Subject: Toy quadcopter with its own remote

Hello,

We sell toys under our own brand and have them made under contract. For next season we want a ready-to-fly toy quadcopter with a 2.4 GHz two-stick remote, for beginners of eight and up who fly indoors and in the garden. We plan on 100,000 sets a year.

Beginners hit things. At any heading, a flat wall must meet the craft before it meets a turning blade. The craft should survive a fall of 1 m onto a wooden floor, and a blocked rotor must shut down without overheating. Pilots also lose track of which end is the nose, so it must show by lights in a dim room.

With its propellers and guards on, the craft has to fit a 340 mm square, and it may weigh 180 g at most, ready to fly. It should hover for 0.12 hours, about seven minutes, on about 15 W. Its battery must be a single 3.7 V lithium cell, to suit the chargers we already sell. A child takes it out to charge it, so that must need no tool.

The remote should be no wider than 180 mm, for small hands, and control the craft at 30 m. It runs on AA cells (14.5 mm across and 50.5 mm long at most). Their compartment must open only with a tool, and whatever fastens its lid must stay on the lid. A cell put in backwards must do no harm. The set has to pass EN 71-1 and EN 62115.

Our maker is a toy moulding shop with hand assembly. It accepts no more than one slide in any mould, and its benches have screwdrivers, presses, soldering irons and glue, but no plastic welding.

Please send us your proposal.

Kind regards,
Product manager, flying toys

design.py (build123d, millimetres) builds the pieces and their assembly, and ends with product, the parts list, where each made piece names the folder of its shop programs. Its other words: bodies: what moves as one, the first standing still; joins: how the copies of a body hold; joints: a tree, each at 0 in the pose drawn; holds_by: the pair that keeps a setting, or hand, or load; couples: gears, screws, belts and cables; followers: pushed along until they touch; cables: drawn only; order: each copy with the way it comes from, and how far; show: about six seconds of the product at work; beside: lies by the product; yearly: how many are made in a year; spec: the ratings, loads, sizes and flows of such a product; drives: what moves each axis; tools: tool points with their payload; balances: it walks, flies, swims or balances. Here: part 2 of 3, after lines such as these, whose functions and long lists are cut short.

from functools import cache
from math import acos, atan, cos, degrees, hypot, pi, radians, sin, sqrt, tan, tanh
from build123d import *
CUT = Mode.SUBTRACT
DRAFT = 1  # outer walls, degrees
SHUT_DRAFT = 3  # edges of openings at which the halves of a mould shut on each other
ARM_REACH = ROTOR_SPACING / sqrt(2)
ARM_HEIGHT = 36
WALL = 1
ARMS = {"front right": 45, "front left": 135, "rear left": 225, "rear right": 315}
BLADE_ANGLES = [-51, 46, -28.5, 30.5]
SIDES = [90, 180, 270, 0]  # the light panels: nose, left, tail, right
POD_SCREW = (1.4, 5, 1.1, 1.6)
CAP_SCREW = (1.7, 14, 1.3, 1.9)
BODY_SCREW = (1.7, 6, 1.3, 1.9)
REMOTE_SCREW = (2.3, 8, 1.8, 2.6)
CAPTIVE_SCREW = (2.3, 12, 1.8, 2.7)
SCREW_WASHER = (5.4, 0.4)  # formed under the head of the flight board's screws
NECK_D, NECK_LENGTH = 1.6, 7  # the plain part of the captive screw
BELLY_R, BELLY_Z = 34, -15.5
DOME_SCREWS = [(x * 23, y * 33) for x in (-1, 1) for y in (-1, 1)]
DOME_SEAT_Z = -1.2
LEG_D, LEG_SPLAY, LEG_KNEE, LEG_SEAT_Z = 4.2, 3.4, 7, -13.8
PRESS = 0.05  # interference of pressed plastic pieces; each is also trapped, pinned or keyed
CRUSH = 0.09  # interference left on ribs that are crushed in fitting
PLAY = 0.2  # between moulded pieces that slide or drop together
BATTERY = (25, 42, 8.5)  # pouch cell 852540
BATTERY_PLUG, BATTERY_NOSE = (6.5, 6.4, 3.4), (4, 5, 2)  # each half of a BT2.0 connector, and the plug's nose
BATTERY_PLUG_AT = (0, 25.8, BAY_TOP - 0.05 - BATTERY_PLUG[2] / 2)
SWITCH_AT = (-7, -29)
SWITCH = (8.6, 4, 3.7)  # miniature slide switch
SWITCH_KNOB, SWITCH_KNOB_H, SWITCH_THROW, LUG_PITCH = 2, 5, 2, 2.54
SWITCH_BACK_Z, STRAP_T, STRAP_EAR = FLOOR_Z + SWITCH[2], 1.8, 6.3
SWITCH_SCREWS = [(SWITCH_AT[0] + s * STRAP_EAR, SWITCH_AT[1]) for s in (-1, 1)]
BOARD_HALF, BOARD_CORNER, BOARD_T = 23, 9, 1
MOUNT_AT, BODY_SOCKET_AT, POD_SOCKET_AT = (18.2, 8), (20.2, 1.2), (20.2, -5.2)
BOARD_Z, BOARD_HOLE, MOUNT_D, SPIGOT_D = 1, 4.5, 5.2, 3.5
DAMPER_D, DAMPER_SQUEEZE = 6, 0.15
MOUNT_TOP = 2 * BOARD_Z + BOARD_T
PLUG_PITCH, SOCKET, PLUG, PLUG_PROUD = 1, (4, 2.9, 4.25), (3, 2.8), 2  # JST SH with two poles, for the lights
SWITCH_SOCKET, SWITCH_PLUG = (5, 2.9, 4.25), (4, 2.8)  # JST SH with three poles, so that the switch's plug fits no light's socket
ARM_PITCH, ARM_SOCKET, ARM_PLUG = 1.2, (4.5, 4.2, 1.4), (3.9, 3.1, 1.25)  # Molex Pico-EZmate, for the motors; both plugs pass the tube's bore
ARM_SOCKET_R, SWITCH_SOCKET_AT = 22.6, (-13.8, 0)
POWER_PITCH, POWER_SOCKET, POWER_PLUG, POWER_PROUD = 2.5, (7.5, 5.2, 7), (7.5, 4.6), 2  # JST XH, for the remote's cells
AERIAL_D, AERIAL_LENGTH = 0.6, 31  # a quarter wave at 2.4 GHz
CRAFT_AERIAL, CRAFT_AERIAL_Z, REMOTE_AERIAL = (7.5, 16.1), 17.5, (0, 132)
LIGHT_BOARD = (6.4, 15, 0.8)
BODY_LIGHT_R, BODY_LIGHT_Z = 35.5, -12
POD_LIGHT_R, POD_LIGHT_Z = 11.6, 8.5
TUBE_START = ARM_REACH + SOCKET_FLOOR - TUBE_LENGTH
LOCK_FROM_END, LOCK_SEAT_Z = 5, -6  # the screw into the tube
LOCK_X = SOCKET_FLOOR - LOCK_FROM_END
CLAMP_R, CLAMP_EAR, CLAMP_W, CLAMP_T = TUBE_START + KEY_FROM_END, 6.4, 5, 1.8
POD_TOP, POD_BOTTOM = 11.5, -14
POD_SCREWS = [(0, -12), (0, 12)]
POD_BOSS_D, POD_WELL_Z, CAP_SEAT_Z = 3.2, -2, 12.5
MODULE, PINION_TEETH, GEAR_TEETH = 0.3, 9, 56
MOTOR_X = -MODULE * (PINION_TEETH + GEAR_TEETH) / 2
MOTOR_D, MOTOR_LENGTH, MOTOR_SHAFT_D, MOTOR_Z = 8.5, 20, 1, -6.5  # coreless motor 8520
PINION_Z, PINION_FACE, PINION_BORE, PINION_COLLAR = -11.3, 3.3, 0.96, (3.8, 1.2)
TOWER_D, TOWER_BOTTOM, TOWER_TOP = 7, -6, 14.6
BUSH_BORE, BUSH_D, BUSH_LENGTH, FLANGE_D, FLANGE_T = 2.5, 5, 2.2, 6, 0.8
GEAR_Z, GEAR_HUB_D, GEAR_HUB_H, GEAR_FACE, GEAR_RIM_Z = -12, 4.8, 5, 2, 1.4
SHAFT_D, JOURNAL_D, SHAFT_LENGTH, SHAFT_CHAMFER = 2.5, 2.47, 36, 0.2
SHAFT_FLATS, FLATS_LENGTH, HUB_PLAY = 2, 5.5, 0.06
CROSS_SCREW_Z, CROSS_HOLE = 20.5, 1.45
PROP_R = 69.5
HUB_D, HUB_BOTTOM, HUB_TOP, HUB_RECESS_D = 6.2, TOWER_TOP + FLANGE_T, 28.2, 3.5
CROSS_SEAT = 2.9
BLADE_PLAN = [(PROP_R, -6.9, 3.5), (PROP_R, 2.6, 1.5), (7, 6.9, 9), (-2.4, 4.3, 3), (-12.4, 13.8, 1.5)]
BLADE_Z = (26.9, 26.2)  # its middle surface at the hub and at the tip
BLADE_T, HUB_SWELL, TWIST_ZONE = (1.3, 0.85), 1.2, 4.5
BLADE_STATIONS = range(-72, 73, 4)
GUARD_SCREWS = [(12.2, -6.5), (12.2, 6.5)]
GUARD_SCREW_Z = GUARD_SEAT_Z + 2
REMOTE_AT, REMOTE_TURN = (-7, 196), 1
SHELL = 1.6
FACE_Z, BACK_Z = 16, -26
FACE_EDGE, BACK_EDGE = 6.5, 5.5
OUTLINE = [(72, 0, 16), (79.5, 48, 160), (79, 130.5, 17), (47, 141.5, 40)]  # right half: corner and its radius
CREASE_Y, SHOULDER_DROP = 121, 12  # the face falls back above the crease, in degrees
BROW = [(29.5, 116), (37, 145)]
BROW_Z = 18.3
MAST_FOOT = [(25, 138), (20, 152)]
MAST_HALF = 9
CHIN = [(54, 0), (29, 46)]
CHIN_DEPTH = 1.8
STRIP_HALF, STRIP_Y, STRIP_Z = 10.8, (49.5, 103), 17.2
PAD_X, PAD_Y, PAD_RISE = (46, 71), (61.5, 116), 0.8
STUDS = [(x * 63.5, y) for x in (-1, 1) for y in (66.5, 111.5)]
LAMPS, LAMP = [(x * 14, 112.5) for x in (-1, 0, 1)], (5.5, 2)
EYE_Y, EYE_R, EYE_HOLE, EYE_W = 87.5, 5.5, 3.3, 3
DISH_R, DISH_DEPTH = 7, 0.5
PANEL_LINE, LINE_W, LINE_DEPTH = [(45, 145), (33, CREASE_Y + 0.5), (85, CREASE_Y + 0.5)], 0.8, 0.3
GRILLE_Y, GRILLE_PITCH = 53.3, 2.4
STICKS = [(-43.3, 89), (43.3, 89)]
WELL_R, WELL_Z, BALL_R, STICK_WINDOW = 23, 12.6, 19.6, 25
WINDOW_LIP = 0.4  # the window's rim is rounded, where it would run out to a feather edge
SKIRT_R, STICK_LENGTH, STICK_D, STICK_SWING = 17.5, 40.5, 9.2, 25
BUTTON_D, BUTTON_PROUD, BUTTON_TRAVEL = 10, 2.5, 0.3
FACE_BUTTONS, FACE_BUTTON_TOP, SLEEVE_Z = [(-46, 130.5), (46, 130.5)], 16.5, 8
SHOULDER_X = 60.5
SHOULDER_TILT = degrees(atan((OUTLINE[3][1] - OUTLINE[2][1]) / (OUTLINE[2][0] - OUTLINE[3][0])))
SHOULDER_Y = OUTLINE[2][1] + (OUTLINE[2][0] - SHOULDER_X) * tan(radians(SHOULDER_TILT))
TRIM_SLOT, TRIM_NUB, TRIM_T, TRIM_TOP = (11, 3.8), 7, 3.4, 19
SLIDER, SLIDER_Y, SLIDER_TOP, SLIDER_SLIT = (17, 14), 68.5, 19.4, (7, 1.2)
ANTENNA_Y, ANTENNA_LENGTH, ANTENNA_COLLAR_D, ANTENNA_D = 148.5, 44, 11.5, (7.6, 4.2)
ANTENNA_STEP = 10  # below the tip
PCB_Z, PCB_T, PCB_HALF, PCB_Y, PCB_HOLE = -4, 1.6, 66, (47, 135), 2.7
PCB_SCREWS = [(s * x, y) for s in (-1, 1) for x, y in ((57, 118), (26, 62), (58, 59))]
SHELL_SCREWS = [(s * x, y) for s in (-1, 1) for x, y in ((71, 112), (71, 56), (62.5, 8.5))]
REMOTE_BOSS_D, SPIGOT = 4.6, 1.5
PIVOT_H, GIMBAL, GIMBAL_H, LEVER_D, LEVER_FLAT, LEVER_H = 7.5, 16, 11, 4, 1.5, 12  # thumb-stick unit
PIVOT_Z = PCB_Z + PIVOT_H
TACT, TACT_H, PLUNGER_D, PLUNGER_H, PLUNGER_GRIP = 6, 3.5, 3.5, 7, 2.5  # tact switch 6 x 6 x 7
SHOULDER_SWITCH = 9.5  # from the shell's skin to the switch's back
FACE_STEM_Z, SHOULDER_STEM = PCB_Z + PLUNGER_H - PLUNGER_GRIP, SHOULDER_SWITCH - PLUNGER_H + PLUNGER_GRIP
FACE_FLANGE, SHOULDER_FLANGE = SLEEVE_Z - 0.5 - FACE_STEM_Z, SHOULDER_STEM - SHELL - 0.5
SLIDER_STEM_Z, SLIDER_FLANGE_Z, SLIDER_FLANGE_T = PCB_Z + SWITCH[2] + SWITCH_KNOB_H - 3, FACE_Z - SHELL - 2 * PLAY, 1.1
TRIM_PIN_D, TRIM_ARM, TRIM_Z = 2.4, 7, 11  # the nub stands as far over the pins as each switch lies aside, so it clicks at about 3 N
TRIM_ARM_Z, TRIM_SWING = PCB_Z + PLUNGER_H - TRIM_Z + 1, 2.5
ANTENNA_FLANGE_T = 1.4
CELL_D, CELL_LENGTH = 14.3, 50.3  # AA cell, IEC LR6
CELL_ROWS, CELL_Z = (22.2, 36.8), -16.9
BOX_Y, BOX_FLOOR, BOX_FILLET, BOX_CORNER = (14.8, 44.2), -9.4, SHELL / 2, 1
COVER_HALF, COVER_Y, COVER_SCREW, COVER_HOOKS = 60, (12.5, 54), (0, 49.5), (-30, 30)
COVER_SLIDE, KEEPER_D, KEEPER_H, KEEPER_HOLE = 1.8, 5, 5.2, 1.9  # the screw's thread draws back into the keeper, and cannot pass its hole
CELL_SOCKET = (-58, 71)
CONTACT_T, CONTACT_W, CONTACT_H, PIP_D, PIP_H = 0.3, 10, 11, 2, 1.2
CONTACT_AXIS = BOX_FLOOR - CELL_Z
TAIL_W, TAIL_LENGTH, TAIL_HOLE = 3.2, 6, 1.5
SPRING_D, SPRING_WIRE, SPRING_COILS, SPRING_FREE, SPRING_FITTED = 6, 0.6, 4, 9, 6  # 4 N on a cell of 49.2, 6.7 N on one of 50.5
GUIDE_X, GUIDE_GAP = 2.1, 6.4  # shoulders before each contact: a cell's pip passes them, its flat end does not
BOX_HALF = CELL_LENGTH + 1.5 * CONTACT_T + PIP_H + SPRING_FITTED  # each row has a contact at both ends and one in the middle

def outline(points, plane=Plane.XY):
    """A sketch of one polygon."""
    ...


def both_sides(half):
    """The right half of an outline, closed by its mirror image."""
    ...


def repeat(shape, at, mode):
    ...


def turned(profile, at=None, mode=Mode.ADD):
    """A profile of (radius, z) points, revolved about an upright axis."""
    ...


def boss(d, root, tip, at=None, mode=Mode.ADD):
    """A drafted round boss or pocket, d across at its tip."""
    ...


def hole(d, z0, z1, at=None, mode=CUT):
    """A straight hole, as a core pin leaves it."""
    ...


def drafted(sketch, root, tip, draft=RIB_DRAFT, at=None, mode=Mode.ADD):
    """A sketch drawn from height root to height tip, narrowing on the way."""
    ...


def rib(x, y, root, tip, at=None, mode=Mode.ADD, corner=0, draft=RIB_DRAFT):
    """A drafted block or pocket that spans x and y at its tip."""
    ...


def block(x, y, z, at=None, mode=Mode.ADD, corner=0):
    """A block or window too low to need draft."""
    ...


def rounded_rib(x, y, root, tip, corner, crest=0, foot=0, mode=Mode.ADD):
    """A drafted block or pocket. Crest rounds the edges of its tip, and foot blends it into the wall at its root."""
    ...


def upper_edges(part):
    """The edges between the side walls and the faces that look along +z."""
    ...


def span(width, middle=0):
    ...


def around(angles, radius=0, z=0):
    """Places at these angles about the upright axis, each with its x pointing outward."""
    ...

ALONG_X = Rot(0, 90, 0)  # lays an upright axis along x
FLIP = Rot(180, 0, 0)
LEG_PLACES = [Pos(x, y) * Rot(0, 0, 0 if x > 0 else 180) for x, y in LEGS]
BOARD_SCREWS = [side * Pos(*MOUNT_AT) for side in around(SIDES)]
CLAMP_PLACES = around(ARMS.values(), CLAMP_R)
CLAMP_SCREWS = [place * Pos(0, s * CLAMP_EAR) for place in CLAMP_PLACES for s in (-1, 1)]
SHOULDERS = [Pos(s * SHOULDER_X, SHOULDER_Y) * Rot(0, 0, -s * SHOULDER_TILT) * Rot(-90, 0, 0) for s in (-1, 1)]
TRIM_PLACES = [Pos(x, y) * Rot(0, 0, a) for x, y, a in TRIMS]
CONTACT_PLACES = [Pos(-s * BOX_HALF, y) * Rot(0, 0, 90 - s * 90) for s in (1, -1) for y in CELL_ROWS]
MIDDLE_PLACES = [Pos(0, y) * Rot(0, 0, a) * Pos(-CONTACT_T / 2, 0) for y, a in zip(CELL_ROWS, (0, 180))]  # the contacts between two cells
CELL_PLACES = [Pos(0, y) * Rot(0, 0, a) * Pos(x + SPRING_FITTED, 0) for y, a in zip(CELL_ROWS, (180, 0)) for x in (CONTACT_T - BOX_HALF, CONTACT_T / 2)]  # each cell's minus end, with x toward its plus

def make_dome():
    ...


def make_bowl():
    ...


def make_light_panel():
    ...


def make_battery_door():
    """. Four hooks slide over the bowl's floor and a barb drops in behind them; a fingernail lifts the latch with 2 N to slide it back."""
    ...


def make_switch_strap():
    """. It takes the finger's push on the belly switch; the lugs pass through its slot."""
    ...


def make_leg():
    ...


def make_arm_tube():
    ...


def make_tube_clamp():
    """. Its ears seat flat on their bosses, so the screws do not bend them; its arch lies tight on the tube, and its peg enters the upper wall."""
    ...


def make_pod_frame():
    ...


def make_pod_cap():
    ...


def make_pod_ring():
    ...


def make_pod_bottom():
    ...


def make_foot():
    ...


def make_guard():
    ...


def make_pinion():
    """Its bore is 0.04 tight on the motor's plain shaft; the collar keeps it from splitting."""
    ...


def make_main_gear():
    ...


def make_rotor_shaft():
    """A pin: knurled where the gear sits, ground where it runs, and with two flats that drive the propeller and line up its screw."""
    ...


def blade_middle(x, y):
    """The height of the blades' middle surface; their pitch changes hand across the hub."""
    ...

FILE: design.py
def blade_section(x, half=16):
    """A section of the twisted sheet from which the blades are cut; it thins toward its edges and its tips."""
    thick = BLADE_T[0] + (BLADE_T[1] - BLADE_T[0]) * abs(x) / PROP_R + HUB_SWELL * (1 - tanh(x / (1.5 * TWIST_ZONE)) ** 2)
    skin = lambda side: [(y, blade_middle(x, y) + side * (0.7 if y else thick) / 2) for y in (-half, 0, half)]
    with BuildSketch(Plane.YZ.offset(x)) as section:
        with BuildLine():
            upper, lower = skin(1), skin(-1)
            for points in (upper, lower):
                Bezier(points[0], (0, 2 * points[1][1] - (points[0][1] + points[2][1]) / 2), points[2])
            for k in (0, 2):
                Line(upper[k], lower[k])
        make_face()
    return section.sketch


def cross_screw_hole(mode=CUT, reach=HUB_D):
    turned([(0, -HUB_D / 2 - 0.3), (POD_SCREW[2] / 2, -HUB_D / 2 - 0.3), (POD_SCREW[2] / 2, CROSS_SEAT), (1.5, CROSS_SEAT), (1.5, reach), (0, reach)],
           [Pos(0, 0, CROSS_SCREW_Z) * ALONG_X], mode)


@cache
def make_propeller_ccw():
    bore, flat, shaft_end = (JOURNAL_D + HUB_PLAY) / 2, (SHAFT_FLATS + HUB_PLAY) / 2, GEAR_Z + SHAFT_LENGTH
    with BuildPart() as part:
        loft([blade_section(x) for x in BLADE_STATIONS])
        with BuildSketch():
            corners = BLADE_PLAN + [(-x, -y, r) for x, y, r in BLADE_PLAN]
            Polygon(*(c[:2] for c in corners), align=None)
            for x, y, r in corners:
                fillet(vertices().sort_by_distance((x, y, 0))[0], r)
        extrude(amount=HUB_TOP + 5, mode=Mode.INTERSECT)
        boss(HUB_D, BLADE_Z[0], HUB_BOTTOM)
        boss(HUB_RECESS_D - 0.1, HUB_TOP + 1, shaft_end + WALL, mode=CUT)
        # The bore slips over the shaft; its two flats begin with a lead-in
        turned([(0, HUB_BOTTOM), (bore + 0.25, HUB_BOTTOM), (bore, HUB_BOTTOM + 0.4), (bore, shaft_end), (0, shaft_end)], mode=CUT)
        start = shaft_end - FLATS_LENGTH + PLAY
        key = outline([(bore + 0.2, start), (bore, start), (flat, start + 0.6), (flat, shaft_end), (bore + 0.2, shaft_end)], Plane.XZ)
        repeat(extrude(key, bore, both=True, mode=Mode.PRIVATE), around([0, 180]), Mode.ADD)
        cross_screw_hole()
    return part.part


def make_propeller_cw():
    with BuildPart() as part:
        add(mirror(make_propeller_ccw(), Plane.XZ, mode=Mode.PRIVATE))
    return part.part


# ---- Boards
FLIGHT_BOARD_EDGE = both_sides([(BOARD_HALF - BOARD_CORNER, -BOARD_HALF), (BOARD_HALF, BOARD_CORNER - BOARD_HALF), (BOARD_HALF, BOARD_HALF - BOARD_CORNER),
                                (BOARD_HALF - BOARD_CORNER, BOARD_HALF)])
PCB_SHOULDER_Y = SHOULDER_Y - (SHOULDER_SWITCH - TACT_H - 0.5) / cos(radians(SHOULDER_TILT))
REMOTE_BOARD_EDGE = both_sides([(PCB_HALF, PCB_Y[0]), (PCB_HALF, PCB_SHOULDER_Y - (PCB_HALF - SHOULDER_X) * tan(radians(SHOULDER_TILT))),
                                (SHOULDER_X - (PCB_Y[1] - PCB_SHOULDER_Y) / tan(radians(SHOULDER_TILT)), PCB_Y[1])])


def make_flight_board():
    with BuildPart() as part:
        extrude(outline(FLIGHT_BOARD_EDGE), BOARD_T)
        hole(BOARD_HOLE, 0, BOARD_T, BOARD_SCREWS)
    return part.part


def make_light_board():
    with BuildPart() as part:
        block(span(LIGHT_BOARD[0]), (0, LIGHT_BOARD[1]), (0, LIGHT_BOARD[2]))
    return part.part


make_white_light_board = make_red_light_board = make_light_board


def make_remote_board():
    with BuildPart() as part:
        extrude(outline(REMOTE_BOARD_EDGE), PCB_T)
        hole(PCB_HOLE, 0, PCB_T, PCB_SCREWS)
    return part.part


# ---- Remote
def shell_outline(inset):
    with BuildSketch() as sketch:
        corners = both_sides(OUTLINE)
        Polygon(*(c[:2] for c in corners), align=None)
        for x, y, r in corners:
            fillet(sketch.vertices().sort_by_distance((x, y, 0))[0], r)
        if inset:
            offset(amount=-inset)
    return sketch.sketch


def trapezoid(half, inset):
    """A symmetric trapezoid from its two right-hand corners, drawn in by inset."""
    (x0, y0), (x1, y1) = half
    slope = (x1 - x0) / (y1 - y0)
    side = inset * hypot(1, slope)
    return outline(both_sides([(x0 + slope * inset - side, y0 + inset), (x1 - slope * inset - side, y1 - inset)]))


def side_cut(points, mode=CUT, half=90):
    """A profile of (y, z) points, run across the remote."""
    extrude(outline(points, Plane.YZ), half, both=True, mode=mode)


def mast_foot(inset):
    """Half of the hump that carries the antenna."""
    with BuildPart() as part:
        extrude(trapezoid(MAST_FOOT, inset), MAST_HALF - inset, taper=3)
        fillet([e for e in part.edges() if e.center().Z > 1 and e.center().Y > MAST_FOOT[0][1] + 3], 3 - inset)
    return part.part


@cache
def front_body(inset=0):
    """The front shell as a solid, or the room that lies inset behind its skin."""
    face, drop = FACE_Z - inset, tan(radians(SHOULDER_DROP))
    with BuildPart() as part:
        extrude(shell_outline(inset), face, taper=DRAFT)
        side_cut([(CREASE_Y - 10, face + 10 * drop), (CREASE_Y + 30, face - 30 * drop), (CREASE_Y + 30, face + 10 * drop)])
        fillet(part.edges().group_by(Axis.Z)[-1].sort_by(Axis.Y)[-1], 10 - inset)
        fillet(upper_edges(part.part), FACE_EDGE - inset)
        with BuildPart() as brow:
            extrude(trapezoid(BROW, inset), BROW_Z + 2, taper=8)
            rise = (BROW_Z - FACE_Z) / (BROW[1][1] - 3 - CREASE_Y)
            side_cut([(y, face + (y - CREASE_Y + 1) * rise) for y in (100, 160)] + [(160, 30), (100, 30)])
            fillet([e for e in brow.edges() if e.center().Z > 1 and e.center().Y > BROW[0][1] + 6], 2.2 - inset)
        add(mast_foot(inset))
        with BuildPart(mode=CUT):  # the chin falls away toward the foot
            drafted(trapezoid(CHIN, -inset), FACE_Z + 0.5, FACE_Z - 5, 20)
            side_cut([(-5, face - CHIN_DEPTH), (CHIN[1][1], face), (CHIN[1][1] + 5, face + 0.2), (CHIN[1][1] + 5, 0), (-5, 0)])
        rib(span(2 * (STRIP_HALF - inset) - 0.6), (STRIP_Y[0] + inset, STRIP_Y[1] - inset), face - 0.5, STRIP_Z - inset, corner=1.5 - 0.6 * inset, draft=15)
        # Each stick stands on a ball in a round well
        turned([(0, WELL_Z - inset), (WELL_R - 4.8 + 0.3 * inset, WELL_Z - inset), (WELL_R + 1.4 + 0.3 * inset, face + 1), (0, face + 1)], STICKS, CUT)
        with BuildPart(mode=Mode.PRIVATE) as ball:
            with Locations((0, 0, PIVOT_Z)):
                Sphere(BALL_R - inset, rotation=(0, 0, 45))
            split(bisect_by=Plane.XY.offset(WELL_Z - 3))
        repeat(ball.part, STICKS, Mode.ADD)
    return part.part


def shell_notches(mode=CUT):
    """Half holes along the joint, for the antenna and the shoulder buttons."""
    hole(ANTENNA_COLLAR_D - CRUSH, 0.5, 8, [Pos(0, ANTENNA_Y) * Rot(-90, 0, 0)], mode)
    hole(BUTTON_D + 0.4, -SHELL - 0.6, 3, SHOULDERS, mode)


def antenna_seat(side):
    """One shell's half of the antenna's seat: a pad before the flange, and two crush ribs that wedge the flange against it"""
    z = (side * MAST_HALF, 0)
    block(span(ANTENNA_COLLAR_D + 3), (ANTENNA_Y + ANTENNA_FLANGE_T - CRUSH / 2, MAST_FOOT[1][1]), z)
    crush_rib = outline([(ANTENNA_Y - 3, z[0]), (ANTENNA_Y + CRUSH / 2, z[0]), (ANTENNA_Y + CRUSH / 2, side * 2), (ANTENNA_Y - 0.5, side), (ANTENNA_Y - 1.5, side)], Plane.YZ)
    repeat(extrude(crush_rib, WALL / 2, both=True, mode=Mode.PRIVATE), [(-4, 0), (4, 0)], Mode.ADD)


def eye_passage(mode=CUT):
    """The strap eye's hole, and the slit in the face through which it is moulded."""
    with BuildSketch(Plane.XZ.offset(-EYE_Y)) as arch:
        with Locations((0, STRIP_Z)):
            Circle(EYE_HOLE)
            Rectangle(2 * EYE_HOLE, 4, align=(Align.CENTER, Align.MAX))
    with BuildPart(mode=Mode.PRIVATE) as blade:
        extrude(arch.sketch, EYE_W, both=True)
        rib(span(3 * EYE_HOLE), span(EYE_W + 0.4, EYE_Y), STRIP_Z - 4, STRIP_Z + EYE_HOLE + 0.5, mode=Mode.INTERSECT, draft=SHUT_DRAFT)
    add(blade.part, mode=mode)


def make_front_shell():
    inside = FACE_Z - SHELL / 2
    with BuildPart() as part:
        add(front_body())
        add(front_body(SHELL), mode=CUT)
        # Side pads with their moulded studs
        with BuildPart():
            extrude(outline([(PAD_X[0], FACE_Z - 0.1), (PAD_X[1] + 0.3, FACE_Z - 0.1), (PAD_X[1], FACE_Z + PAD_RISE)], Plane.XZ), -PAD_Y[1])
            block(span(2 * PAD_X[1] + 0.4), PAD_Y, (FACE_Z - 1, FACE_Z + 1), mode=Mode.INTERSECT, corner=3)
            hole(2 * WELL_R + 2.4, FACE_Z - 1, FACE_Z + 1, STICKS)
            mirror(about=Plane.YZ)
        turned([(0, FACE_Z + 0.2), (0.8, FACE_Z + 0.2), (0.9, FACE_Z + 0.6), (1.7, FACE_Z + 0.5), (1.9, FACE_Z - 0.1), (2.5, FACE_Z - 0.1), (2.8, FACE_Z + 1), (0, FACE_Z + 1)], STUDS, CUT)
        # A line round each shoulder's panel
        with BuildPart(mode=CUT):
            with BuildSketch(Plane.XY.offset(FACE_Z - FACE_EDGE + 1)):
                with BuildLine() as line:
                    FilletPolyline(*PANEL_LINE, radius=2.5)
                trace(line.line, LINE_W)
            extrude(amount=FACE_EDGE)
            mirror(about=Plane.YZ)
            add(front_body(LINE_DEPTH), mode=CUT)
        # Strap eye, in a round dish
        turned([(0, STRIP_Z - DISH_DEPTH), (DISH_R - 1.5, STRIP_Z - DISH_DEPTH), (DISH_R, STRIP_Z), (0, STRIP_Z)], [(0, EYE_Y)], CUT)
        with BuildPart():
            hole(2 * EYE_R, -EYE_W, EYE_W, [Pos(0, EYE_Y, STRIP_Z) * Rot(90, 0, 0)], Mode.ADD)
            rib(span(3 * EYE_R), span(EYE_W, EYE_Y), STRIP_Z - DISH_DEPTH, STRIP_Z + EYE_R + 0.5, mode=Mode.INTERSECT, draft=2)
        eye_passage()
        # Bosses, button sleeves, the rockers' forks and the antenna's seat
        boss(REMOTE_BOSS_D, inside, PCB_Z, PCB_SCREWS)
        boss(REMOTE_BOSS_D, inside, -SPIGOT, SHELL_SCREWS)
        for mouth, places in ((PCB_Z, PCB_SCREWS), (-SPIGOT, SHELL_SCREWS)):
            r, depth = REMOTE_SCREW[2] / 2, mouth + REMOTE_SCREW[1] - 0.5
            turned([(0, mouth), (r + 0.3, mouth), (r, mouth + 0.3), (r, depth), (r - 0.15, FACE_Z - 3), (0, FACE_Z - 3)], places, CUT)
        for side in (-1, 1):
            rib(span(6.4), span(1.2, side * (TRIM_T / 2 + 1)), inside, TRIM_Z - TRIM_PIN_D, TRIM_PLACES)
        hole(TRIM_PIN_D + PLAY, -4, 4, [place * Pos(0, 0, TRIM_Z) * Rot(90, 0, 0) for place in TRIM_PLACES])
        block(span(TRIM_PIN_D + PLAY), span(8), (TRIM_Z - TRIM_PIN_D, TRIM_Z), TRIM_PLACES, CUT)
        with BuildPart():
            boss(BUTTON_D + 2.6, FACE_Z, SLEEVE_Z, FACE_BUTTONS)
            antenna_seat(1)
            add(front_body(SHELL / 2), mode=Mode.INTERSECT)
        # Openings
        block(span(STICK_WINDOW), span(STICK_WINDOW), (WELL_Z, FACE_Z + 9), STICKS, CUT, corner=9)
        on_ball = lambda edge: any(abs((edge @ 0.5 - Vector(x, y, PIVOT_Z)).length - BALL_R) < 0.01 for x, y in STICKS)
        fillet([edge for edge in part.edges(Select.LAST) if on_ball(edge) and edge.bounding_box().min.Z > FACE_Z], WINDOW_LIP)
        boss(BUTTON_D + 0.3, FACE_Z + 1, SLEEVE_Z, FACE_BUTTONS, CUT)
        block(span(TRIM_SLOT[0]), span(TRIM_SLOT[1]), (FACE_Z - SHELL - 0.1, STRIP_Z), TRIM_PLACES, CUT)
        block(span(SLIDER[0] + 0.4), span(SLIDER[1] + SWITCH_THROW + 4 * PLAY, SLIDER_Y + SWITCH_THROW / 2), (FACE_Z - SHELL, STRIP_Z), mode=CUT, corner=1)
        block(span(LAMP[0]), span(LAMP[1]), (FACE_Z - SHELL, FACE_Z), LAMPS, CUT)
        hole(1, FACE_Z - SHELL, STRIP_Z, [(i * GRILLE_PITCH, GRILLE_Y + j * GRILLE_PITCH / 2) for i in range(-2, 3) for j in (-1, 1)])
        shell_notches()
    return part.part


@cache
def rear_body(inset=0):
    """The rear shell as a solid, or the room that lies inset behind its skin"""
    with BuildPart() as part:
        extrude(shell_outline(inset), -BACK_Z - inset, taper=DRAFT)
        fillet(part.edges().group_by(Axis.Z)[-1], BACK_EDGE - inset)
        with BuildPart() as brow:
            extrude(trapezoid(BROW, inset), FACE_Z - inset, taper=8)
            fillet([e for e in brow.edges() if e.center().Z > 1 and e.center().Y > BROW[0][1] + 6], 2.2 - inset)
        add(mast_foot(inset))
        mirror(about=Plane.XY, mode=Mode.REPLACE)
    return part.part


def keeper_slot(more, root, tip, mode):
    """The room in which the cover's keeper slides, or the wall round it."""
    rib(span(KEEPER_D + more), span(KEEPER_D + COVER_SLIDE + more, COVER_SLIDE / 2), root, tip, [COVER_SCREW], mode, corner=1.5 + more / 2)


def rear_hollows(mode=CUT):
    """What opens toward the back: the cover's recess, the cell box with its polarity marks, the windows for the cover's hooks, the slot for its keeper and the screw wells."""
    ledge = BACK_Z + SHELL
    block(span(2 * COVER_HALF), (COVER_Y[0], COVER_Y[1] + 2), (BACK_Z - 1, ledge), mode=mode, corner=2)
    rounded_rib(span(2 * BOX_HALF), BOX_Y, ledge, BOX_FLOOR, BOX_CORNER, BOX_FILLET, mode=mode)
    block(span(8.4), (COVER_Y[0], BOX_Y[0] + 1.5), (ledge, ledge + SHELL + 1.5 + PLAY), [(x, 0) for x in COVER_HOOKS], mode)
    mark = (BOX_FLOOR - 0.1, BOX_FLOOR + 0.3)
    for x in (12, CELL_LENGTH - 12):
        block(span(7, x), span(1.4), mark, CELL_PLACES, mode)
    block(span(1.4, CELL_LENGTH - 12), span(7), mark, CELL_PLACES, mode)
    keeper_slot(2 * PLAY, ledge, ledge + KEEPER_H, mode)
    hole(CAPTIVE_SCREW[2], ledge, BACK_Z + CAPTIVE_SCREW[1] + 0.8, [COVER_SCREW], mode)
    boss(5, BACK_Z - 1, -SPIGOT - SHELL, SHELL_SCREWS, mode)


def contact_slots(mode=CUT):
    """Each contact's slot, and the gap between its shoulders."""
    rib((0, 1), span(CONTACT_W - PRESS), BOX_FLOOR - CONTACT_H - 1, BOX_FLOOR, CONTACT_PLACES, mode)
    rib((0.5, 3), span(GUIDE_GAP), BOX_FLOOR - CONTACT_H - 1, BOX_FLOOR, CONTACT_PLACES, mode)
    # A middle contact's slot is narrow, so that its spring cannot push the pip out past the shoulders
    rib((0, CONTACT_T + PLAY), span(CONTACT_W - PRESS), BOX_FLOOR - CONTACT_H - 1, BOX_FLOOR, MIDDLE_PLACES, mode)
    rib((-3, 3), span(GUIDE_GAP), BOX_FLOOR - CONTACT_H - 1, BOX_FLOOR, MIDDLE_PLACES, mode)


def make_rear_shell():
    inside, ledge = BACK_Z + SHELL / 2, BACK_Z + SHELL
    with BuildPart() as part:
        add(rear_body())
        add(rear_body(SHELL), mode=CUT)
        with BuildPart():
            block(span(2 * (COVER_HALF + SHELL)), (COVER_Y[0] - SHELL, COVER_Y[1] + 2 + SHELL), (inside, ledge + SHELL), corner=3)
            rounded_rib(span(2 * (BOX_HALF + SHELL)), (BOX_Y[0] - SHELL, BOX_Y[1] + SHELL), ledge + SHELL, BOX_FLOOR + SHELL, BOX_CORNER + SHELL, BOX_FILLET + SHELL, BOX_FILLET)
            keeper_slot(2 * PLAY + 2.6, inside, ledge + KEEPER_H + 1.3, Mode.ADD)
            boss(REMOTE_BOSS_D, inside, BACK_Z + CAPTIVE_SCREW[1] + 2, [COVER_SCREW])
            boss(7.6, inside, 0, SHELL_SCREWS)
            antenna_seat(-1)
            add(rear_body(SHELL / 2), mode=Mode.INTERSECT)
        rear_hollows()
        hole(REMOTE_BOSS_D + 2 * PLAY, -SPIGOT, 0, SHELL_SCREWS)
        hole(REMOTE_SCREW[3], -SPIGOT - SHELL, 0, SHELL_SCREWS)
        # A ridge between the rows of cells, and a slot for each contact
        rounded_rib(span(2 * BOX_HALF - 20), span(1.2, sum(CELL_ROWS) / 2), BOX_FLOOR, BOX_FLOOR - 4, corner=0.4, foot=BOX_FILLET)
        with BuildPart():
            rib((-0.6, GUIDE_X), span(CELL_ROWS[1] - CELL_ROWS[0] + 1), BOX_FLOOR + 0.5, BOX_FLOOR - CONTACT_H, CONTACT_PLACES)
            rib(span(2 * GUIDE_X - CONTACT_T), (BOX_Y[0] - 0.5, BOX_Y[1] + 0.5), BOX_FLOOR + 0.5, BOX_FLOOR - CONTACT_H)  # carries the middle contacts
        contact_slots()
        block((0, 1), span(TAIL_W + 0.4), (BOX_FLOOR, BOX_FLOOR + SHELL), CONTACT_PLACES + MIDDLE_PLACES, CUT)
        shell_notches()
    return part.part


def make_cell_cover():
    """. Two hooks slide under the shell's ledge, and one screw holds it; this is turned through the cover's hole until its neck runs free there, and so stays captive."""
    hooks, edge = [(x, 0) for x in COVER_HOOKS], COVER_Y[0] + 0.2
    with BuildPart() as part:
        block(span(2 * COVER_HALF - 0.4), (edge, COVER_Y[1]), (0, SHELL), corner=1.8)
        block(span(8), (edge, edge + 1.3), (SHELL, 2 * SHELL + 1.5), hooks)
        block(span(8), (edge - 1.7, edge), (2 * SHELL + PLAY, 2 * SHELL + 1.5), hooks)
        boss(KEEPER_D, SHELL, SHELL + KEEPER_H, [COVER_SCREW])
        boss(CAPTIVE_SCREW[3], SHELL + KEEPER_H, SHELL, [COVER_SCREW], CUT)
        hole(KEEPER_HOLE, 0, SHELL, [COVER_SCREW])
        block(span(14), span(1.2), (0, 0.4), [(x, y) for x in (-38, 38) for y in range(36, 49, 3)], CUT)  # thumb grips
    return part.part


def lever_flat(less, z0, z1, mode=Mode.ADD):
    """The gimbal lever's end, round with two flats."""
    with BuildSketch() as sketch:
        Circle((LEVER_D - less) / 2)
        Rectangle(LEVER_D + 1, 2 * LEVER_FLAT - less, mode=Mode.INTERSECT)
    drafted(sketch.sketch, z0, z1, 0, mode=mode)


def make_stick():
    """Its origin is the gimbal's pivot."""
    inner, hem, top = SKIRT_R - 1.2, radians(15), STICK_D / 2 - 0.3
    on_ball = lambda r, x: (x, sqrt(r * r - x * x))
    with BuildPart() as part:
        with BuildSketch(Plane.XZ):
            with BuildLine():
                low = SKIRT_R * sin(hem)
                outer_hem, inner_hem = on_ball(SKIRT_R, low)[::-1], on_ball(inner, low)[::-1]
                ThreePointArc(outer_hem, on_ball(SKIRT_R, 12), on_ball(SKIRT_R, STICK_D / 2 + 0.8))
                Polyline(on_ball(SKIRT_R, STICK_D / 2 + 0.8), (STICK_D / 2, SKIRT_R + 0.2), (top, STICK_LENGTH - 0.6), (top - 0.6, STICK_LENGTH), (2.5, STICK_LENGTH),
                         (2.1, LEVER_H + 1.3), (0, LEVER_H + 1.3), (0, LEVER_H - 5), (4, LEVER_H - 5), on_ball(inner, 4.1))
                ThreePointArc(on_ball(inner, 4.1), on_ball(inner, 11), inner_hem)
                Line(inner_hem, outer_hem)
            make_face()
        revolve(axis=Axis.Z)
        block((2, 5), span(1), (STICK_LENGTH - 0.8, STICK_LENGTH), around(range(0, 360, 45)), CUT)  # crown for the thumb
        lever_flat(PRESS, LEVER_H - 5, LEVER_H, CUT)
    return part.part


def button(flange, top):
    """A cap with a flange, whose stem is pressed on a tact switch. Heights count from the stem's end."""
    r, grip = BUTTON_D / 2, (PLUNGER_D - PRESS) / 2
    with BuildPart() as part:
        turned([(0, top - 0.2), (r - 1.4, top), (r - 0.7, top - 0.15), (r - 0.15, top - 0.8), (r, flange), (r + 1, flange), (r + 1, flange - 1), (r - 1, flange - 1),
                (r - 1.15, top - 1.4), (2.8, top - 1.4), (2.65, 0), (grip + 0.2, 0), (grip, 0.3), (grip, PLUNGER_GRIP), (1.4, PLUNGER_GRIP), (1.3, top - 1.4), (0, top - 1.4)])
    return part.part


def make_face_button():
    return button(FACE_FLANGE, FACE_BUTTON_TOP - FACE_STEM_Z)


def make_shoulder_button():
    return button(SHOULDER_FLANGE, SHOULDER_STEM + BUTTON_PROUD)


def make_trim_rocker():
    """Its origin is the middle of its pins. Each arm lies on one tact switch, the foot takes a push on the nub, and the wings keep it upright in the shell. All but the nub is"""
    foot, arm, wing, top = PCB_Z - TRIM_Z + 1.55, TRIM_ARM_Z, FACE_Z - SHELL - TRIM_Z - 0.5, TRIM_TOP - TRIM_Z
    with BuildPart() as part:
        with BuildSketch(Plane.XZ) as side:
            Polygon(*both_sides([(1.5, foot), (1.5, arm), (TRIM_ARM + 1.5, arm), (TRIM_ARM + 1.5, arm + 1.8), (1.8, arm + 3.2), (1.8, wing - 2.2),
                                 (TRIM_ARM, wing - 1.4), (TRIM_ARM, wing), (TRIM_NUB / 2, wing), (TRIM_NUB / 2, top)]), align=None)
            fillet(side.vertices().group_by(Axis.Y)[-1], 0.8)
            with Locations((-TRIM_ARM, arm), (TRIM_ARM, arm)):
                Circle(1)
            with Locations((0, foot)):
                Circle(1.5)
        extrude(amount=TRIM_T / 2, both=True)
        hole(TRIM_PIN_D, -TRIM_T / 2 - 1.9, TRIM_T / 2 + 1.9, [Rot(90, 0, 0)], Mode.ADD)
    return part.part


def make_power_slider():
    flange, (w, h) = SLIDER_FLANGE_Z, SLIDER
    with BuildPart() as part:
        rib(span(w - 0.1), span(h - 0.1), flange, SLIDER_TOP - 1.4, corner=0.8)
        with BuildSketch(Plane.XY.offset(SLIDER_TOP - 1.4)):
            RectangleRounded(w - 0.1, h - 0.1, 0.8)
        with BuildSketch(Plane.XY.offset(SLIDER_TOP)):
            RectangleRounded(w - 6, 4, 0.5)
        loft()
        rib(span(w - 7), span(1.2), SLIDER_TOP - 0.2, SLIDER_TOP + 0.6, draft=25)  # thumb ridge
        # Flange, and the stem that is pressed on the switch's knob
        block(span(w + 2.4), span(h + 6), (flange - SLIDER_FLANGE_T, flange), corner=1)
        rib(span(w - 2.8), span(h - 2.8), flange - SLIDER_FLANGE_T, SLIDER_TOP - 2.4, mode=CUT)
        block(span(SLIDER_SLIT[0]), span(SLIDER_SLIT[1], (h + SLIDER_SLIT[1]) / 2 + 0.1), (flange - SLIDER_FLANGE_T, flange), mode=CUT)  # the slit above the knob
        boss(4.4, SLIDER_TOP - 2, SLIDER_STEM_Z)
        block(span(SWITCH_KNOB - PRESS), span(SWITCH_KNOB - PRESS), (SLIDER_STEM_Z, SLIDER_STEM_Z + 3), mode=CUT)
        boss(1.5, SLIDER_STEM_Z + 3, SLIDER_TOP - 2, mode=CUT)
    return part.part


def make_antenna():
    """Hollow, for the aerial wire"""
    collar, (root, tip), flange, step = ANTENNA_COLLAR_D / 2, ANTENNA_D, ANTENNA_FLANGE_T, ANTENNA_LENGTH - ANTENNA_STEP
    with BuildPart() as part:
        turned([(collar - 1.4, 0), (collar + 0.8, 0), (collar + 0.8, flange), (collar, flange), (collar - 0.1, 7), (collar - 0.7, 7), (collar - 0.8, 8), (root / 2, 10),
                (tip / 2 + 0.55, step), (tip / 2 + 0.3, step), (tip / 2, ANTENNA_LENGTH), (0, ANTENNA_LENGTH), (0, ANTENNA_LENGTH - 8), (tip / 2 - 0.9, ANTENNA_LENGTH - 8),
                (root / 2 - 1.7, 9.4), (collar - 1.6, 6)])
        fillet(part.edges().group_by(Axis.Z)[-1], 1.6)
    return part.part


def make_lamp_lens():
    with BuildPart() as part:
        block(span(2 * LAMPS[-1][0] + LAMP[0] + 3), span(LAMP[1] + 3), (-1.2, 0), corner=1)
        block(span(LAMP[0] - PLAY), span(LAMP[1] - PLAY), (0, SHELL - 0.3), [(x, 0) for x, _ in LAMPS])
    return part.part


def make_cell_contact():
    """. A plate with a solder tail and an embossed pip, which meets a cell's plus end or centres a spring. Between two cells it has a spring on its back."""
    pip = [Pos(0, 0, CONTACT_AXIS) * ALONG_X]
    cone = lambda z: [(0, z), (PIP_D / 2 + PIP_H, z), (PIP_D / 2, z + PIP_H), (0, z + PIP_H)]
    with BuildPart() as part:
        extrude(outline(both_sides([(TAIL_W / 2, -TAIL_LENGTH), (TAIL_W / 2, 0), (CONTACT_W / 2, 0), (CONTACT_W / 2, CONTACT_H)]), Plane.YZ), CONTACT_T)
        turned(cone(CONTACT_T), pip)
        turned(cone(0), pip, CUT)
        hole(TAIL_HOLE, -1, 1, [Pos(0, 0, TAIL_W / 2 - TAIL_LENGTH) * ALONG_X])
    return part.part


def make_cell_spring():
    """. A coil spring at its fitted length, for a cell's minus end."""
    with BuildPart() as part:
        hole(SPRING_D, 0, SPRING_FITTED, mode=Mode.ADD)
        hole(SPRING_D - 2 * SPRING_WIRE, 0, SPRING_FITTED)
    return part.part


# ---- Bought parts
def make_screw(d, length, *_):
    with BuildPart() as part:
        turned([(0, -length), (0.1 * d, -length), (d / 2, 0.8 * d - length), (d / 2, 0), (0.95 * d, 0), (0.95 * d, 0.48 * d), (0.65 * d, 0.83 * d), (0, 0.83 * d)])
        block(span(d), span(0.22 * d), (0.4 * d, d), around([0, 90]), CUT)
    return part.part


def make_board_screw():
    (d, length, *_), (washer, thick) = BODY_SCREW, SCREW_WASHER
    with BuildPart() as part:
        add(make_screw(d, length))
        hole(washer, 0, thick, mode=Mode.ADD)
    return part.part


def make_captive_screw():
    with BuildPart() as part:
        add(make_screw(*CAPTIVE_SCREW))
        turned([(NECK_D / 2, 0), (CAPTIVE_SCREW[0], 0), (CAPTIVE_SCREW[0], -NECK_LENGTH), (NECK_D / 2, -NECK_LENGTH)], mode=CUT)
    return part.part

def make_motor_can():
    r, bore = MOTOR_D / 2, MOTOR_SHAFT_D / 2 + 0.02
    with BuildPart() as part:
        turned([(bore, 0), (r - 0.3, 0), (r, 0.3), (r, MOTOR_LENGTH), (0, MOTOR_LENGTH), (0, 17.6), (bore, 17.6), (bore, 16.1), (r - 0.5, 16.1), (r - 0.5, 1.9), (bore, 1.9)])
    return part.part


def make_motor_rotor():
    r, shaft = MOTOR_D / 2 - 0.7, MOTOR_SHAFT_D / 2
    with BuildPart() as part:
        turned([(0, PINION_Z - MOTOR_Z), (shaft, PINION_Z - MOTOR_Z), (shaft, 2), (r, 2), (r, 16), (shaft, 16), (shaft, 17.5), (0, 17.5)])
    return part.part


def make_bush():
    """The flange stands on z = 0."""
    with BuildPart() as part:
        turned([(BUSH_BORE / 2, -BUSH_LENGTH), (BUSH_D / 2 - 0.2, -BUSH_LENGTH), (BUSH_D / 2, 0.3 - BUSH_LENGTH), (BUSH_D / 2, 0), (FLANGE_D / 2, 0), (FLANGE_D / 2, FLANGE_T), (BUSH_BORE / 2, FLANGE_T)])
    return part.part


def make_damper():
    """A grommet in the board's hole, drawn free: the boss below and the screw's washer above squeeze each flange by 13%."""
    bore, waist, flange, low, high = SPIGOT_D / 2, BOARD_HOLE / 2, DAMPER_D / 2, -DAMPER_SQUEEZE, MOUNT_TOP + DAMPER_SQUEEZE
    with BuildPart() as part:
        turned([(bore, low), (flange, low), (flange, BOARD_Z), (waist, BOARD_Z), (waist, BOARD_Z + BOARD_T), (flange, BOARD_Z + BOARD_T), (flange, high), (bore, high)])
    return part.part


def make_craft_aerial():
    """A stiff wire that stands on the flight board and is bent aft under the dome."""
    rise = CRAFT_AERIAL_Z - BOARD_Z - BOARD_T
    with BuildPart() as part:
        with BuildLine(Plane.YZ) as path:
            FilletPolyline((0, 0), (0, rise), (rise - AERIAL_LENGTH, rise), radius=3)
        with BuildSketch():
            Circle(AERIAL_D / 2)
        sweep(path=path.line)
    return part.part


def make_battery():
    with BuildPart() as part:
        block(span(BATTERY[0]), span(BATTERY[1]), (0, BATTERY[2]))
        fillet(part.edges().filter_by(Axis.Y), 2)
    return part.part


def make_cell():
    r = CELL_D / 2
    with BuildPart() as part:
        turned([(0, 0), (r - 0.4, 0), (r, 0.5), (r, CELL_LENGTH - 1.7), (r - 0.4, CELL_LENGTH - 1.2), (2.55, CELL_LENGTH - 1.2), (2.55, CELL_LENGTH), (0, CELL_LENGTH)])
    return part.part


def make_socket(length, depth, height):
    with BuildPart() as part:
        block(span(length), span(depth), (0, height))
        block(span(length - 1.22), span(depth - 1.02), (1.2, height), mode=CUT)
        block(span(1), (0, depth), (1.2, height), mode=CUT)  # key slot
    return part.part


def make_plug(socket, head, proud):
    length, depth, height = socket
    with BuildPart() as part:
        block(span(length - 1.2), span(depth - 1), (1.2, height))
        block(span(head[0]), span(head[1]), (height, height + proud))
        block(span(0.9), (0, head[1] / 2), (1.6, height))  # key
    return part.part


def make_arm_socket():
    """A flat tray, open toward +x, where the wires leave."""
    (length, width, height), mouth = ARM_SOCKET, ARM_SOCKET[0] / 2
    with BuildPart() as part:
        block(span(length), span(width), (0, height))
        block((mouth - ARM_PLUG[0], mouth), span(ARM_PLUG[1] - 0.02), (0.3, height), mode=CUT)
    return part.part


def make_arm_plug():
    (length, width, height), mouth = ARM_PLUG, ARM_SOCKET[0] / 2
    with BuildPart() as part:
        block((mouth - length, mouth), span(width), (0.3, 0.3 + height))
    return part.part


def connector_half():
    """One housing of the battery's connector, from the mating face along +x, with grooves for the fingers."""
    length, width, height = BATTERY_PLUG
    with BuildPart() as part:
        block((0, length), span(width), span(height))
        block(span(0.7), span(0.6), span(height), [(length - x, s * width / 2) for x in (1.2, 2.6, 4) for s in (-1, 1)], CUT)
    return part.part


def connector_nose(less, mode):
    """The plug's nose; one chamfered edge keys it."""
    length, half, high = BATTERY_NOSE[0], (BATTERY_NOSE[1] - less) / 2, (BATTERY_NOSE[2] - less) / 2
    extrude(outline([(-half, -high), (half, -high), (half, high - 0.7), (half - 0.7, high), (-half, high)], Plane.YZ), -length, mode=mode)


def make_battery_socket():
    with BuildPart() as part:
        add(connector_half(), rotation=(0, 0, 180))
        connector_nose(0.02, CUT)
    return part.part


def make_battery_plug():
    with BuildPart() as part:
        add(connector_half())
        connector_nose(0, Mode.ADD)
    return part.part


def make_slide_switch(lugs):
    """Its knob stands out along +z and slides along x."""
    length, width, height = SWITCH
    with BuildPart() as part:
        block(span(length), span(width), (0, height))
        block(span(4 + SWITCH_THROW), span(3.06), (height - 2.03, height - 0.47), mode=CUT)
        block(span(SWITCH_KNOB + SWITCH_THROW + 0.2), span(SWITCH_KNOB + 0.1), (height - 1, height), mode=CUT)
        if lugs:
            block(span(0.8), span(0.5), (-2.5, 0), [(x * LUG_PITCH, 0) for x in (-1, 0, 1)])
    return part.part


def make_switch_knob():
    with BuildPart() as part:
        block(span(4), span(3), (SWITCH[2] - 2, SWITCH[2] - 0.5))
        block(span(SWITCH_KNOB), span(SWITCH_KNOB), (SWITCH[2] - 0.5, SWITCH[2] + SWITCH_KNOB_H))
    return part.part


def make_tact_switch(angled=False):
    with BuildPart() as part:
        block(span(TACT), span(TACT), (0, TACT_H))
        if angled:
            block(span(TACT), (0, -PCB_Z), (-2.5, TACT_H))  # the bracket that stands on the board
        hole(4.6, 1.5 - BUTTON_TRAVEL, 2.5)
        hole(PLUNGER_D + 0.06, 2.5, TACT_H)
    return part.part


def make_plunger():
    with BuildPart() as part:
        turned([(0, 1.5), (2.25, 1.5), (2.25, 2.5), (PLUNGER_D / 2, 2.5), (PLUNGER_D / 2, PLUNGER_H), (0, PLUNGER_H)])
    return part.part


def make_gimbal():
    """Its origin is its pivot. Its mouth stops the lever's swing up and down."""
    top, mouth = GIMBAL_H - PIVOT_H, LEVER_D / cos(radians(STICK_SWING))
    with BuildPart() as part:
        block(span(GIMBAL), span(GIMBAL), (-PIVOT_H, top))
        block((GIMBAL / 2, GIMBAL / 2 + 3.5), span(9.5), (-PIVOT_H, top), around([0, -90]))  # potentiometers
        hole(9.1, -6.05, 6.05, [ALONG_X])
        rib(span(mouth + 2), span(mouth), top + 1, 0, mode=CUT, draft=STICK_SWING)
    return part.part


def make_gimbal_yoke():
    """It turns about x; its slot stops the lever's swing from side to side."""
    with BuildPart() as part:
        hole(9, -6, 6, [ALONG_X], Mode.ADD)
        hole(6.1, -LEVER_D / 2 - 0.05, LEVER_D / 2 + 0.05, [Rot(90, 0, 0)])
        with BuildSketch(Plane.XZ):
            half = LEVER_D / 2 / cos(radians(STICK_SWING))
            Polygon(*both_sides([(half, 0), (half + 6 * tan(radians(STICK_SWING)), 6)]), align=None)
        extrude(amount=LEVER_D / 2 + 0.05, both=True, mode=CUT)
    return part.part


def make_gimbal_lever():
    with BuildPart() as part:
        hole(6, -LEVER_D / 2 - 0.02, LEVER_D / 2 + 0.02, [Rot(90, 0, 0)], Mode.ADD)
        hole(LEVER_D, 0, LEVER_H - 5, mode=Mode.ADD)
        lever_flat(0, LEVER_H - 5, LEVER_H)
    return part.part


# ---- Where everything sits
CRAFT = Pos(0, 0, ARM_HEIGHT)
ARM = [CRAFT * place for place in around(ARMS.values())]
POD = [arm * Pos(ARM_REACH, 0) for arm in ARM]
ROTOR = [pod * Rot(0, 0, blade - arm + 180 * (blade < 0)) for pod, blade, arm in zip(POD, BLADE_ANGLES, ARMS.values())]
MOTOR = [pod * Pos(MOTOR_X, 0, MOTOR_Z) for pod in POD]
UPRIGHT = Rot(0, 0, 90) * Rot(90, 0, 0)  # stands a light board on its edge, facing +x
LIGHTS = [pod * Pos(POD_LIGHT_R, 0, POD_LIGHT_Z) * FLIP * UPRIGHT for pod in POD] + [CRAFT * place * UPRIGHT for place in around(SIDES, BODY_LIGHT_R, BODY_LIGHT_Z)]
WHITE, RED = [0, 1, 4, 5, 7], [2, 3, 6]  # which lights have which colour
BOARD_TOP = BOARD_Z + BOARD_T
ARM_SOCKETS = around(ARMS.values(), ARM_SOCKET_R)
# Pod lights (4), body lights (4)
LEAD_SOCKETS = [side * Pos(*at) * Rot(0, 0, -90) for at in (POD_SOCKET_AT, BODY_SOCKET_AT) for side in around(SIDES)]
SWITCH_LEAD = Pos(*SWITCH_SOCKET_AT) * Rot(0, 0, 90)
ON_BOARD = CRAFT * Pos(0, 0, BOARD_TOP)
BELLY_SWITCH = CRAFT * Pos(*SWITCH_AT, SWITCH_BACK_Z) * FLIP
# The remote stands on the drafted foot of its rear shell
REMOTE = Pos(*REMOTE_AT) * Rot(0, 0, REMOTE_TURN) * Rot(90 - DRAFT, 0, 0)
ON_PCB = REMOTE * Pos(0, 0, PCB_Z)
POWER = ON_PCB * Pos(*CELL_SOCKET, -PCB_T) * FLIP
GIMBALS = [REMOTE * Pos(x, y, PIVOT_Z) for x, y in STICKS]
TACTS = [ON_PCB * Pos(*p) for p in FACE_BUTTONS] + [ON_PCB * place * Pos(s * TRIM_ARM, 0) for place in TRIM_PLACES for s in (-1, 1)]
ANGLED_TACTS = [REMOTE * place * Pos(0, 0, -SHOULDER_SWITCH) for place in SHOULDERS]
ROCKERS = [REMOTE * place * Pos(0, 0, TRIM_Z) for place in TRIM_PLACES]
PCB_SWITCH = ON_PCB * Pos(0, SLIDER_Y + SWITCH_THROW / 2) * Rot(0, 0, 90)
OFF = Pos(-SWITCH_THROW / 2, 0)
# Plus end, minus ends (2), middles (2), plus end; all but the first and the last carry a spring
CONTACTS = [REMOTE * place * Pos(0, 0, BOX_FLOOR) * FLIP for place in CONTACT_PLACES[:3] + MIDDLE_PLACES + CONTACT_PLACES[3:]]
SPRINGS = [contact * Pos(CONTACT_T, 0, CONTACT_AXIS) * ALONG_X for contact in CONTACTS[1:3]] + [contact * Pos(0, 0, CONTACT_AXIS) * Rot(0, -90, 0) for contact in CONTACTS[3:5]]
CELLS = [REMOTE * place * Pos(0, 0, CELL_Z) * ALONG_X for place in CELL_PLACES]
# Four screws an arm: tube, guard (2), hub; then the belly switch (2)
POD_SCREW_PLACES = [place for pod, rotor in zip(POD, ROTOR) for place in (
    pod * Pos(LOCK_X, 0, LOCK_SEAT_Z) * FLIP,
    *(pod * Pos(*p, GUARD_SCREW_Z) for p in GUARD_SCREWS),
    rotor * Pos(CROSS_SEAT, 0, CROSS_SCREW_Z) * ALONG_X)] + [CRAFT * Pos(*p, SWITCH_BACK_Z + STRAP_T) for p in SWITCH_SCREWS]
# Clamps (8), dome (4)
BODY_SCREW_PLACES = [*(CRAFT * place * Pos(0, 0, CLAMP_T) for place in CLAMP_SCREWS), *(CRAFT * Pos(*p, DOME_SEAT_Z) * FLIP for p in DOME_SCREWS)]
# Board (6), shells (6)
REMOTE_SCREW_PLACES = [*(ON_PCB * Pos(*p, -PCB_T) * FLIP for p in PCB_SCREWS), *(REMOTE * Pos(*p, -SPIGOT - SHELL) * FLIP for p in SHELL_SCREWS)]


def copies(piece, places):
    return [place * piece for place in places]


if __name__ == "__main__":
    can, rotor, light_board, plunger, knob = make_motor_can(), make_motor_rotor(), make_light_board(), make_plunger(), make_switch_knob()
    assembly = Compound(children=[
        CRAFT * make_bowl(),  # Bowl-1
        CRAFT * make_dome(),  # Dome-1
        *copies(make_light_panel(), [CRAFT * place for place in around(SIDES)]),  # Light panel
        CRAFT * Pos(0, 0, BELLY_Z) * make_battery_door(),  # Battery door-1
        *copies(make_leg(), [CRAFT * place * Pos(0, 0, LEG_SEAT_Z) for place in LEG_PLACES]),  # Leg
        *copies(make_arm_tube(), [arm * Pos(TUBE_START, 0) for arm in ARM]),  # Arm tube
        *copies(make_tube_clamp(), [CRAFT * place for place in CLAMP_PLACES]),  # Tube clamp
        *copies(make_pod_frame(), POD),  # Pod frame
        *copies(make_pod_cap(), POD),  # Pod cap
        *copies(make_pod_ring(), POD),  # Pod ring
        *copies(make_pod_bottom(), POD),  # Pod bottom
        *copies(make_foot(), [pod * Pos(0, 0, POD_BOTTOM) for pod in POD]),  # Foot
        *copies(make_guard(), POD),  # Guard
        *copies(make_bush(), [pod * end for pod in POD for end in (Pos(0, 0, TOWER_TOP), Pos(0, 0, TOWER_BOTTOM) * FLIP)]),  # Bush
        *copies(can, MOTOR[0::2]),  # CW motor can
        *copies(rotor, MOTOR[0::2]),  # CW motor rotor
        *copies(can, MOTOR[1::2]),  # CCW motor can
        *copies(rotor, MOTOR[1::2]),  # CCW motor rotor
        *copies(make_pinion(), [pod * Pos(MOTOR_X, 0, PINION_Z) for pod in POD]),  # Pinion
        *copies(make_main_gear(), [pod * Pos(0, 0, GEAR_Z) * Rot(0, 0, 180 / GEAR_TEETH) for pod in POD]),  # Main gear
        *copies(make_rotor_shaft(), [place * Pos(0, 0, GEAR_Z) for place in ROTOR]),  # Rotor shaft
        *copies(make_propeller_ccw(), ROTOR[0::2]),  # Propeller CCW
        *copies(make_propeller_cw(), ROTOR[1::2]),  # Propeller CW
        CRAFT * Pos(0, 0, BOARD_Z) * make_flight_board(),  # Flight board-1
        ON_BOARD * Pos(*CRAFT_AERIAL) * make_craft_aerial(),  # Craft aerial-1
        *copies(make_damper(), [CRAFT * place for place in BOARD_SCREWS]),  # Damper
        *copies(light_board, [LIGHTS[k] for k in WHITE]),  # White light board
        *copies(light_board, [LIGHTS[k] for k in RED]),  # Red light board
        *copies(make_arm_socket(), [ON_BOARD * place for place in ARM_SOCKETS]),  # Arm socket
        *copies(make_arm_plug(), [ON_BOARD * place for place in ARM_SOCKETS]),  # Arm plug
        *copies(make_socket(*SOCKET), [ON_BOARD * place for place in LEAD_SOCKETS]),  # Lead socket
        *copies(make_plug(SOCKET, PLUG, PLUG_PROUD), [ON_BOARD * place for place in LEAD_SOCKETS]),  # Lead plug
        ON_BOARD * SWITCH_LEAD * make_socket(*SWITCH_SOCKET),  # Switch socket-1
        ON_BOARD * SWITCH_LEAD * make_plug(SWITCH_SOCKET, SWITCH_PLUG, PLUG_PROUD),  # Switch plug-1
        CRAFT * Pos(*BATTERY_PLUG_AT) * make_battery_socket(),  # Battery socket-1
        CRAFT * Pos(*BATTERY_PLUG_AT) * make_battery_plug(),  # Battery plug-1
        CRAFT * Pos(0, 0, BELLY_Z) * make_battery(),  # Battery-1
        BELLY_SWITCH * make_slide_switch(True),  # Craft switch-1
        BELLY_SWITCH * OFF * knob,  # Craft switch knob-1
        CRAFT * Pos(*SWITCH_AT, SWITCH_BACK_Z) * make_switch_strap(),  # Switch strap-1
        *copies(make_screw(*POD_SCREW), POD_SCREW_PLACES),  # Pod screw
        *copies(make_screw(*CAP_SCREW), [pod * Pos(*p, CAP_SEAT_Z) for pod in POD for p in POD_SCREWS]),  # Cap screw
        *copies(make_board_screw(), [CRAFT * place * Pos(0, 0, MOUNT_TOP) for place in BOARD_SCREWS]),  # Board screw
        *copies(make_screw(*BODY_SCREW), BODY_SCREW_PLACES),  # Body screw
        REMOTE * make_front_shell(),  # Front shell-1
        REMOTE * make_rear_shell(),  # Rear shell-1
        REMOTE * Pos(0, 0, BACK_Z) * make_cell_cover(),  # Cell cover-1
        REMOTE * Pos(0, ANTENNA_Y) * Rot(-90, 0, 0) * make_antenna(),  # Antenna-1
        REMOTE * Pos(*LAMPS[1], FACE_Z - SHELL) * make_lamp_lens(),  # Lamp lens-1
        ON_PCB * Pos(0, 0, -PCB_T) * make_remote_board(),  # Remote board-1
        POWER * make_socket(*POWER_SOCKET),  # Power socket-1
        POWER * make_plug(POWER_SOCKET, POWER_PLUG, POWER_PROUD),  # Power plug-1
        *copies(make_gimbal(), GIMBALS),  # Gimbal
        *copies(make_gimbal_yoke(), GIMBALS),  # Gimbal yoke
        *copies(make_gimbal_lever(), GIMBALS),  # Gimbal lever
        *copies(make_stick(), GIMBALS),  # Stick
        *copies(make_tact_switch(), TACTS),  # Tact switch
        *copies(plunger, TACTS),  # Tact plunger
        *copies(make_tact_switch(True), ANGLED_TACTS),  # Angled switch
        *copies(plunger, ANGLED_TACTS),  # Angled plunger
        *copies(make_face_button(), [REMOTE * Pos(*p, FACE_STEM_Z) for p in FACE_BUTTONS]),  # Face button
        *copies(make_shoulder_button(), [REMOTE * place * Pos(0, 0, -SHOULDER_STEM) for place in SHOULDERS]),  # Shoulder button
        *copies(make_trim_rocker(), ROCKERS),  # Trim rocker
        PCB_SWITCH * make_slide_switch(False),  # Remote switch-1
        PCB_SWITCH * OFF * knob,  # Remote switch knob-1
        REMOTE * Pos(0, SLIDER_Y) * make_power_slider(),  # Power slider-1
        *copies(make_cell_contact(), CONTACTS),  # Cell contact
        *copies(make_cell_spring(), SPRINGS),  # Cell spring
        *copies(make_cell(), CELLS),  # Cell
        *copies(make_screw(*REMOTE_SCREW), REMOTE_SCREW_PLACES),  # Remote screw
        REMOTE * Pos(*COVER_SCREW, BACK_Z) * FLIP * make_captive_screw(),  # Cover screw-1
    ])


# ---- Helpers for the product's lists
def point(place, *xyz):
    return [round(v, 3) for v in (place * Pos(*xyz)).position]


def way(place, *xyz):
    return [round(v, 5) for v in (place * Pos(*xyz)).position - place.position]


def named(piece, *numbers):
    return [f"{piece}-{n}" for n in numbers]


def every(piece, count):
    return named(piece, *range(1, count + 1))


def put(names, side=None, travel=30):
    step = {"put": [names] if isinstance(names, str) else names}
    return {**step, "from": side, "travel": travel} if side else step


def wire(d, colour, place, *corners):
    """A wire in straight runs from corner to corner, bent round each with a radius of 3.3 diameters."""
    corners, radius = [Vector(*c) for c in corners], 3.3 * d
    runs = [(b - a).normalized() for a, b in zip(corners, corners[1:])]
    stations = [(corners[0], runs[0])]
    for corner, before, after in zip(corners[1:], runs, runs[1:]):
        half = radians(before.get_angle(after)) / 2
        middle = corner + (after - before).normalized() * radius * (1 / cos(half) - 1)
        stations += [(corner - before * radius * tan(half), before), (middle, (before + after).normalized()), (corner + after * radius * tan(half), after)]
    stations.append((corners[-1], runs[-1]))
    return {"d": d, "finish": f"{colour} plastic", "through": [["housings", point(place, *p), way(place, *t)] for p, t in stations]}


UP, DOWN = [0, 0, 1], [0, 0, -1]
FRONT, BEHIND = way(REMOTE, 0, 0, 1), way(REMOTE, 0, 0, -1)
PLUG_TOP = BOARD_TOP + SOCKET[2] + PLUG_PROUD
CANS = [f"{hand} motor can-{n}" for n in (1, 2) for hand in ("CW", "CCW")]
MOTOR_ROTORS = [can.replace("can", "rotor") for can in CANS]
PROPELLERS = [f"Propeller {hand}-{n}" for n in (1, 2) for hand in ("CCW", "CW")]
LIGHT_BOARDS = [f"White light board-{WHITE.index(k) + 1}" if k in WHITE else f"Red light board-{RED.index(k) + 1}" for k in range(8)]
HANDS = ["left", "right"]
TRIM_NAMES = ["yaw trim", "roll trim", "throttle trim", "pitch trim"]


def into_plug(socket, side, height):
    """The last two corners of a wire that comes down from this height into one pole of an upright plug."""
    x, y, _ = point(socket, side * PLUG_PITCH / 2, 0, 0)
    return (x, y, height), (x, y, PLUG_TOP)
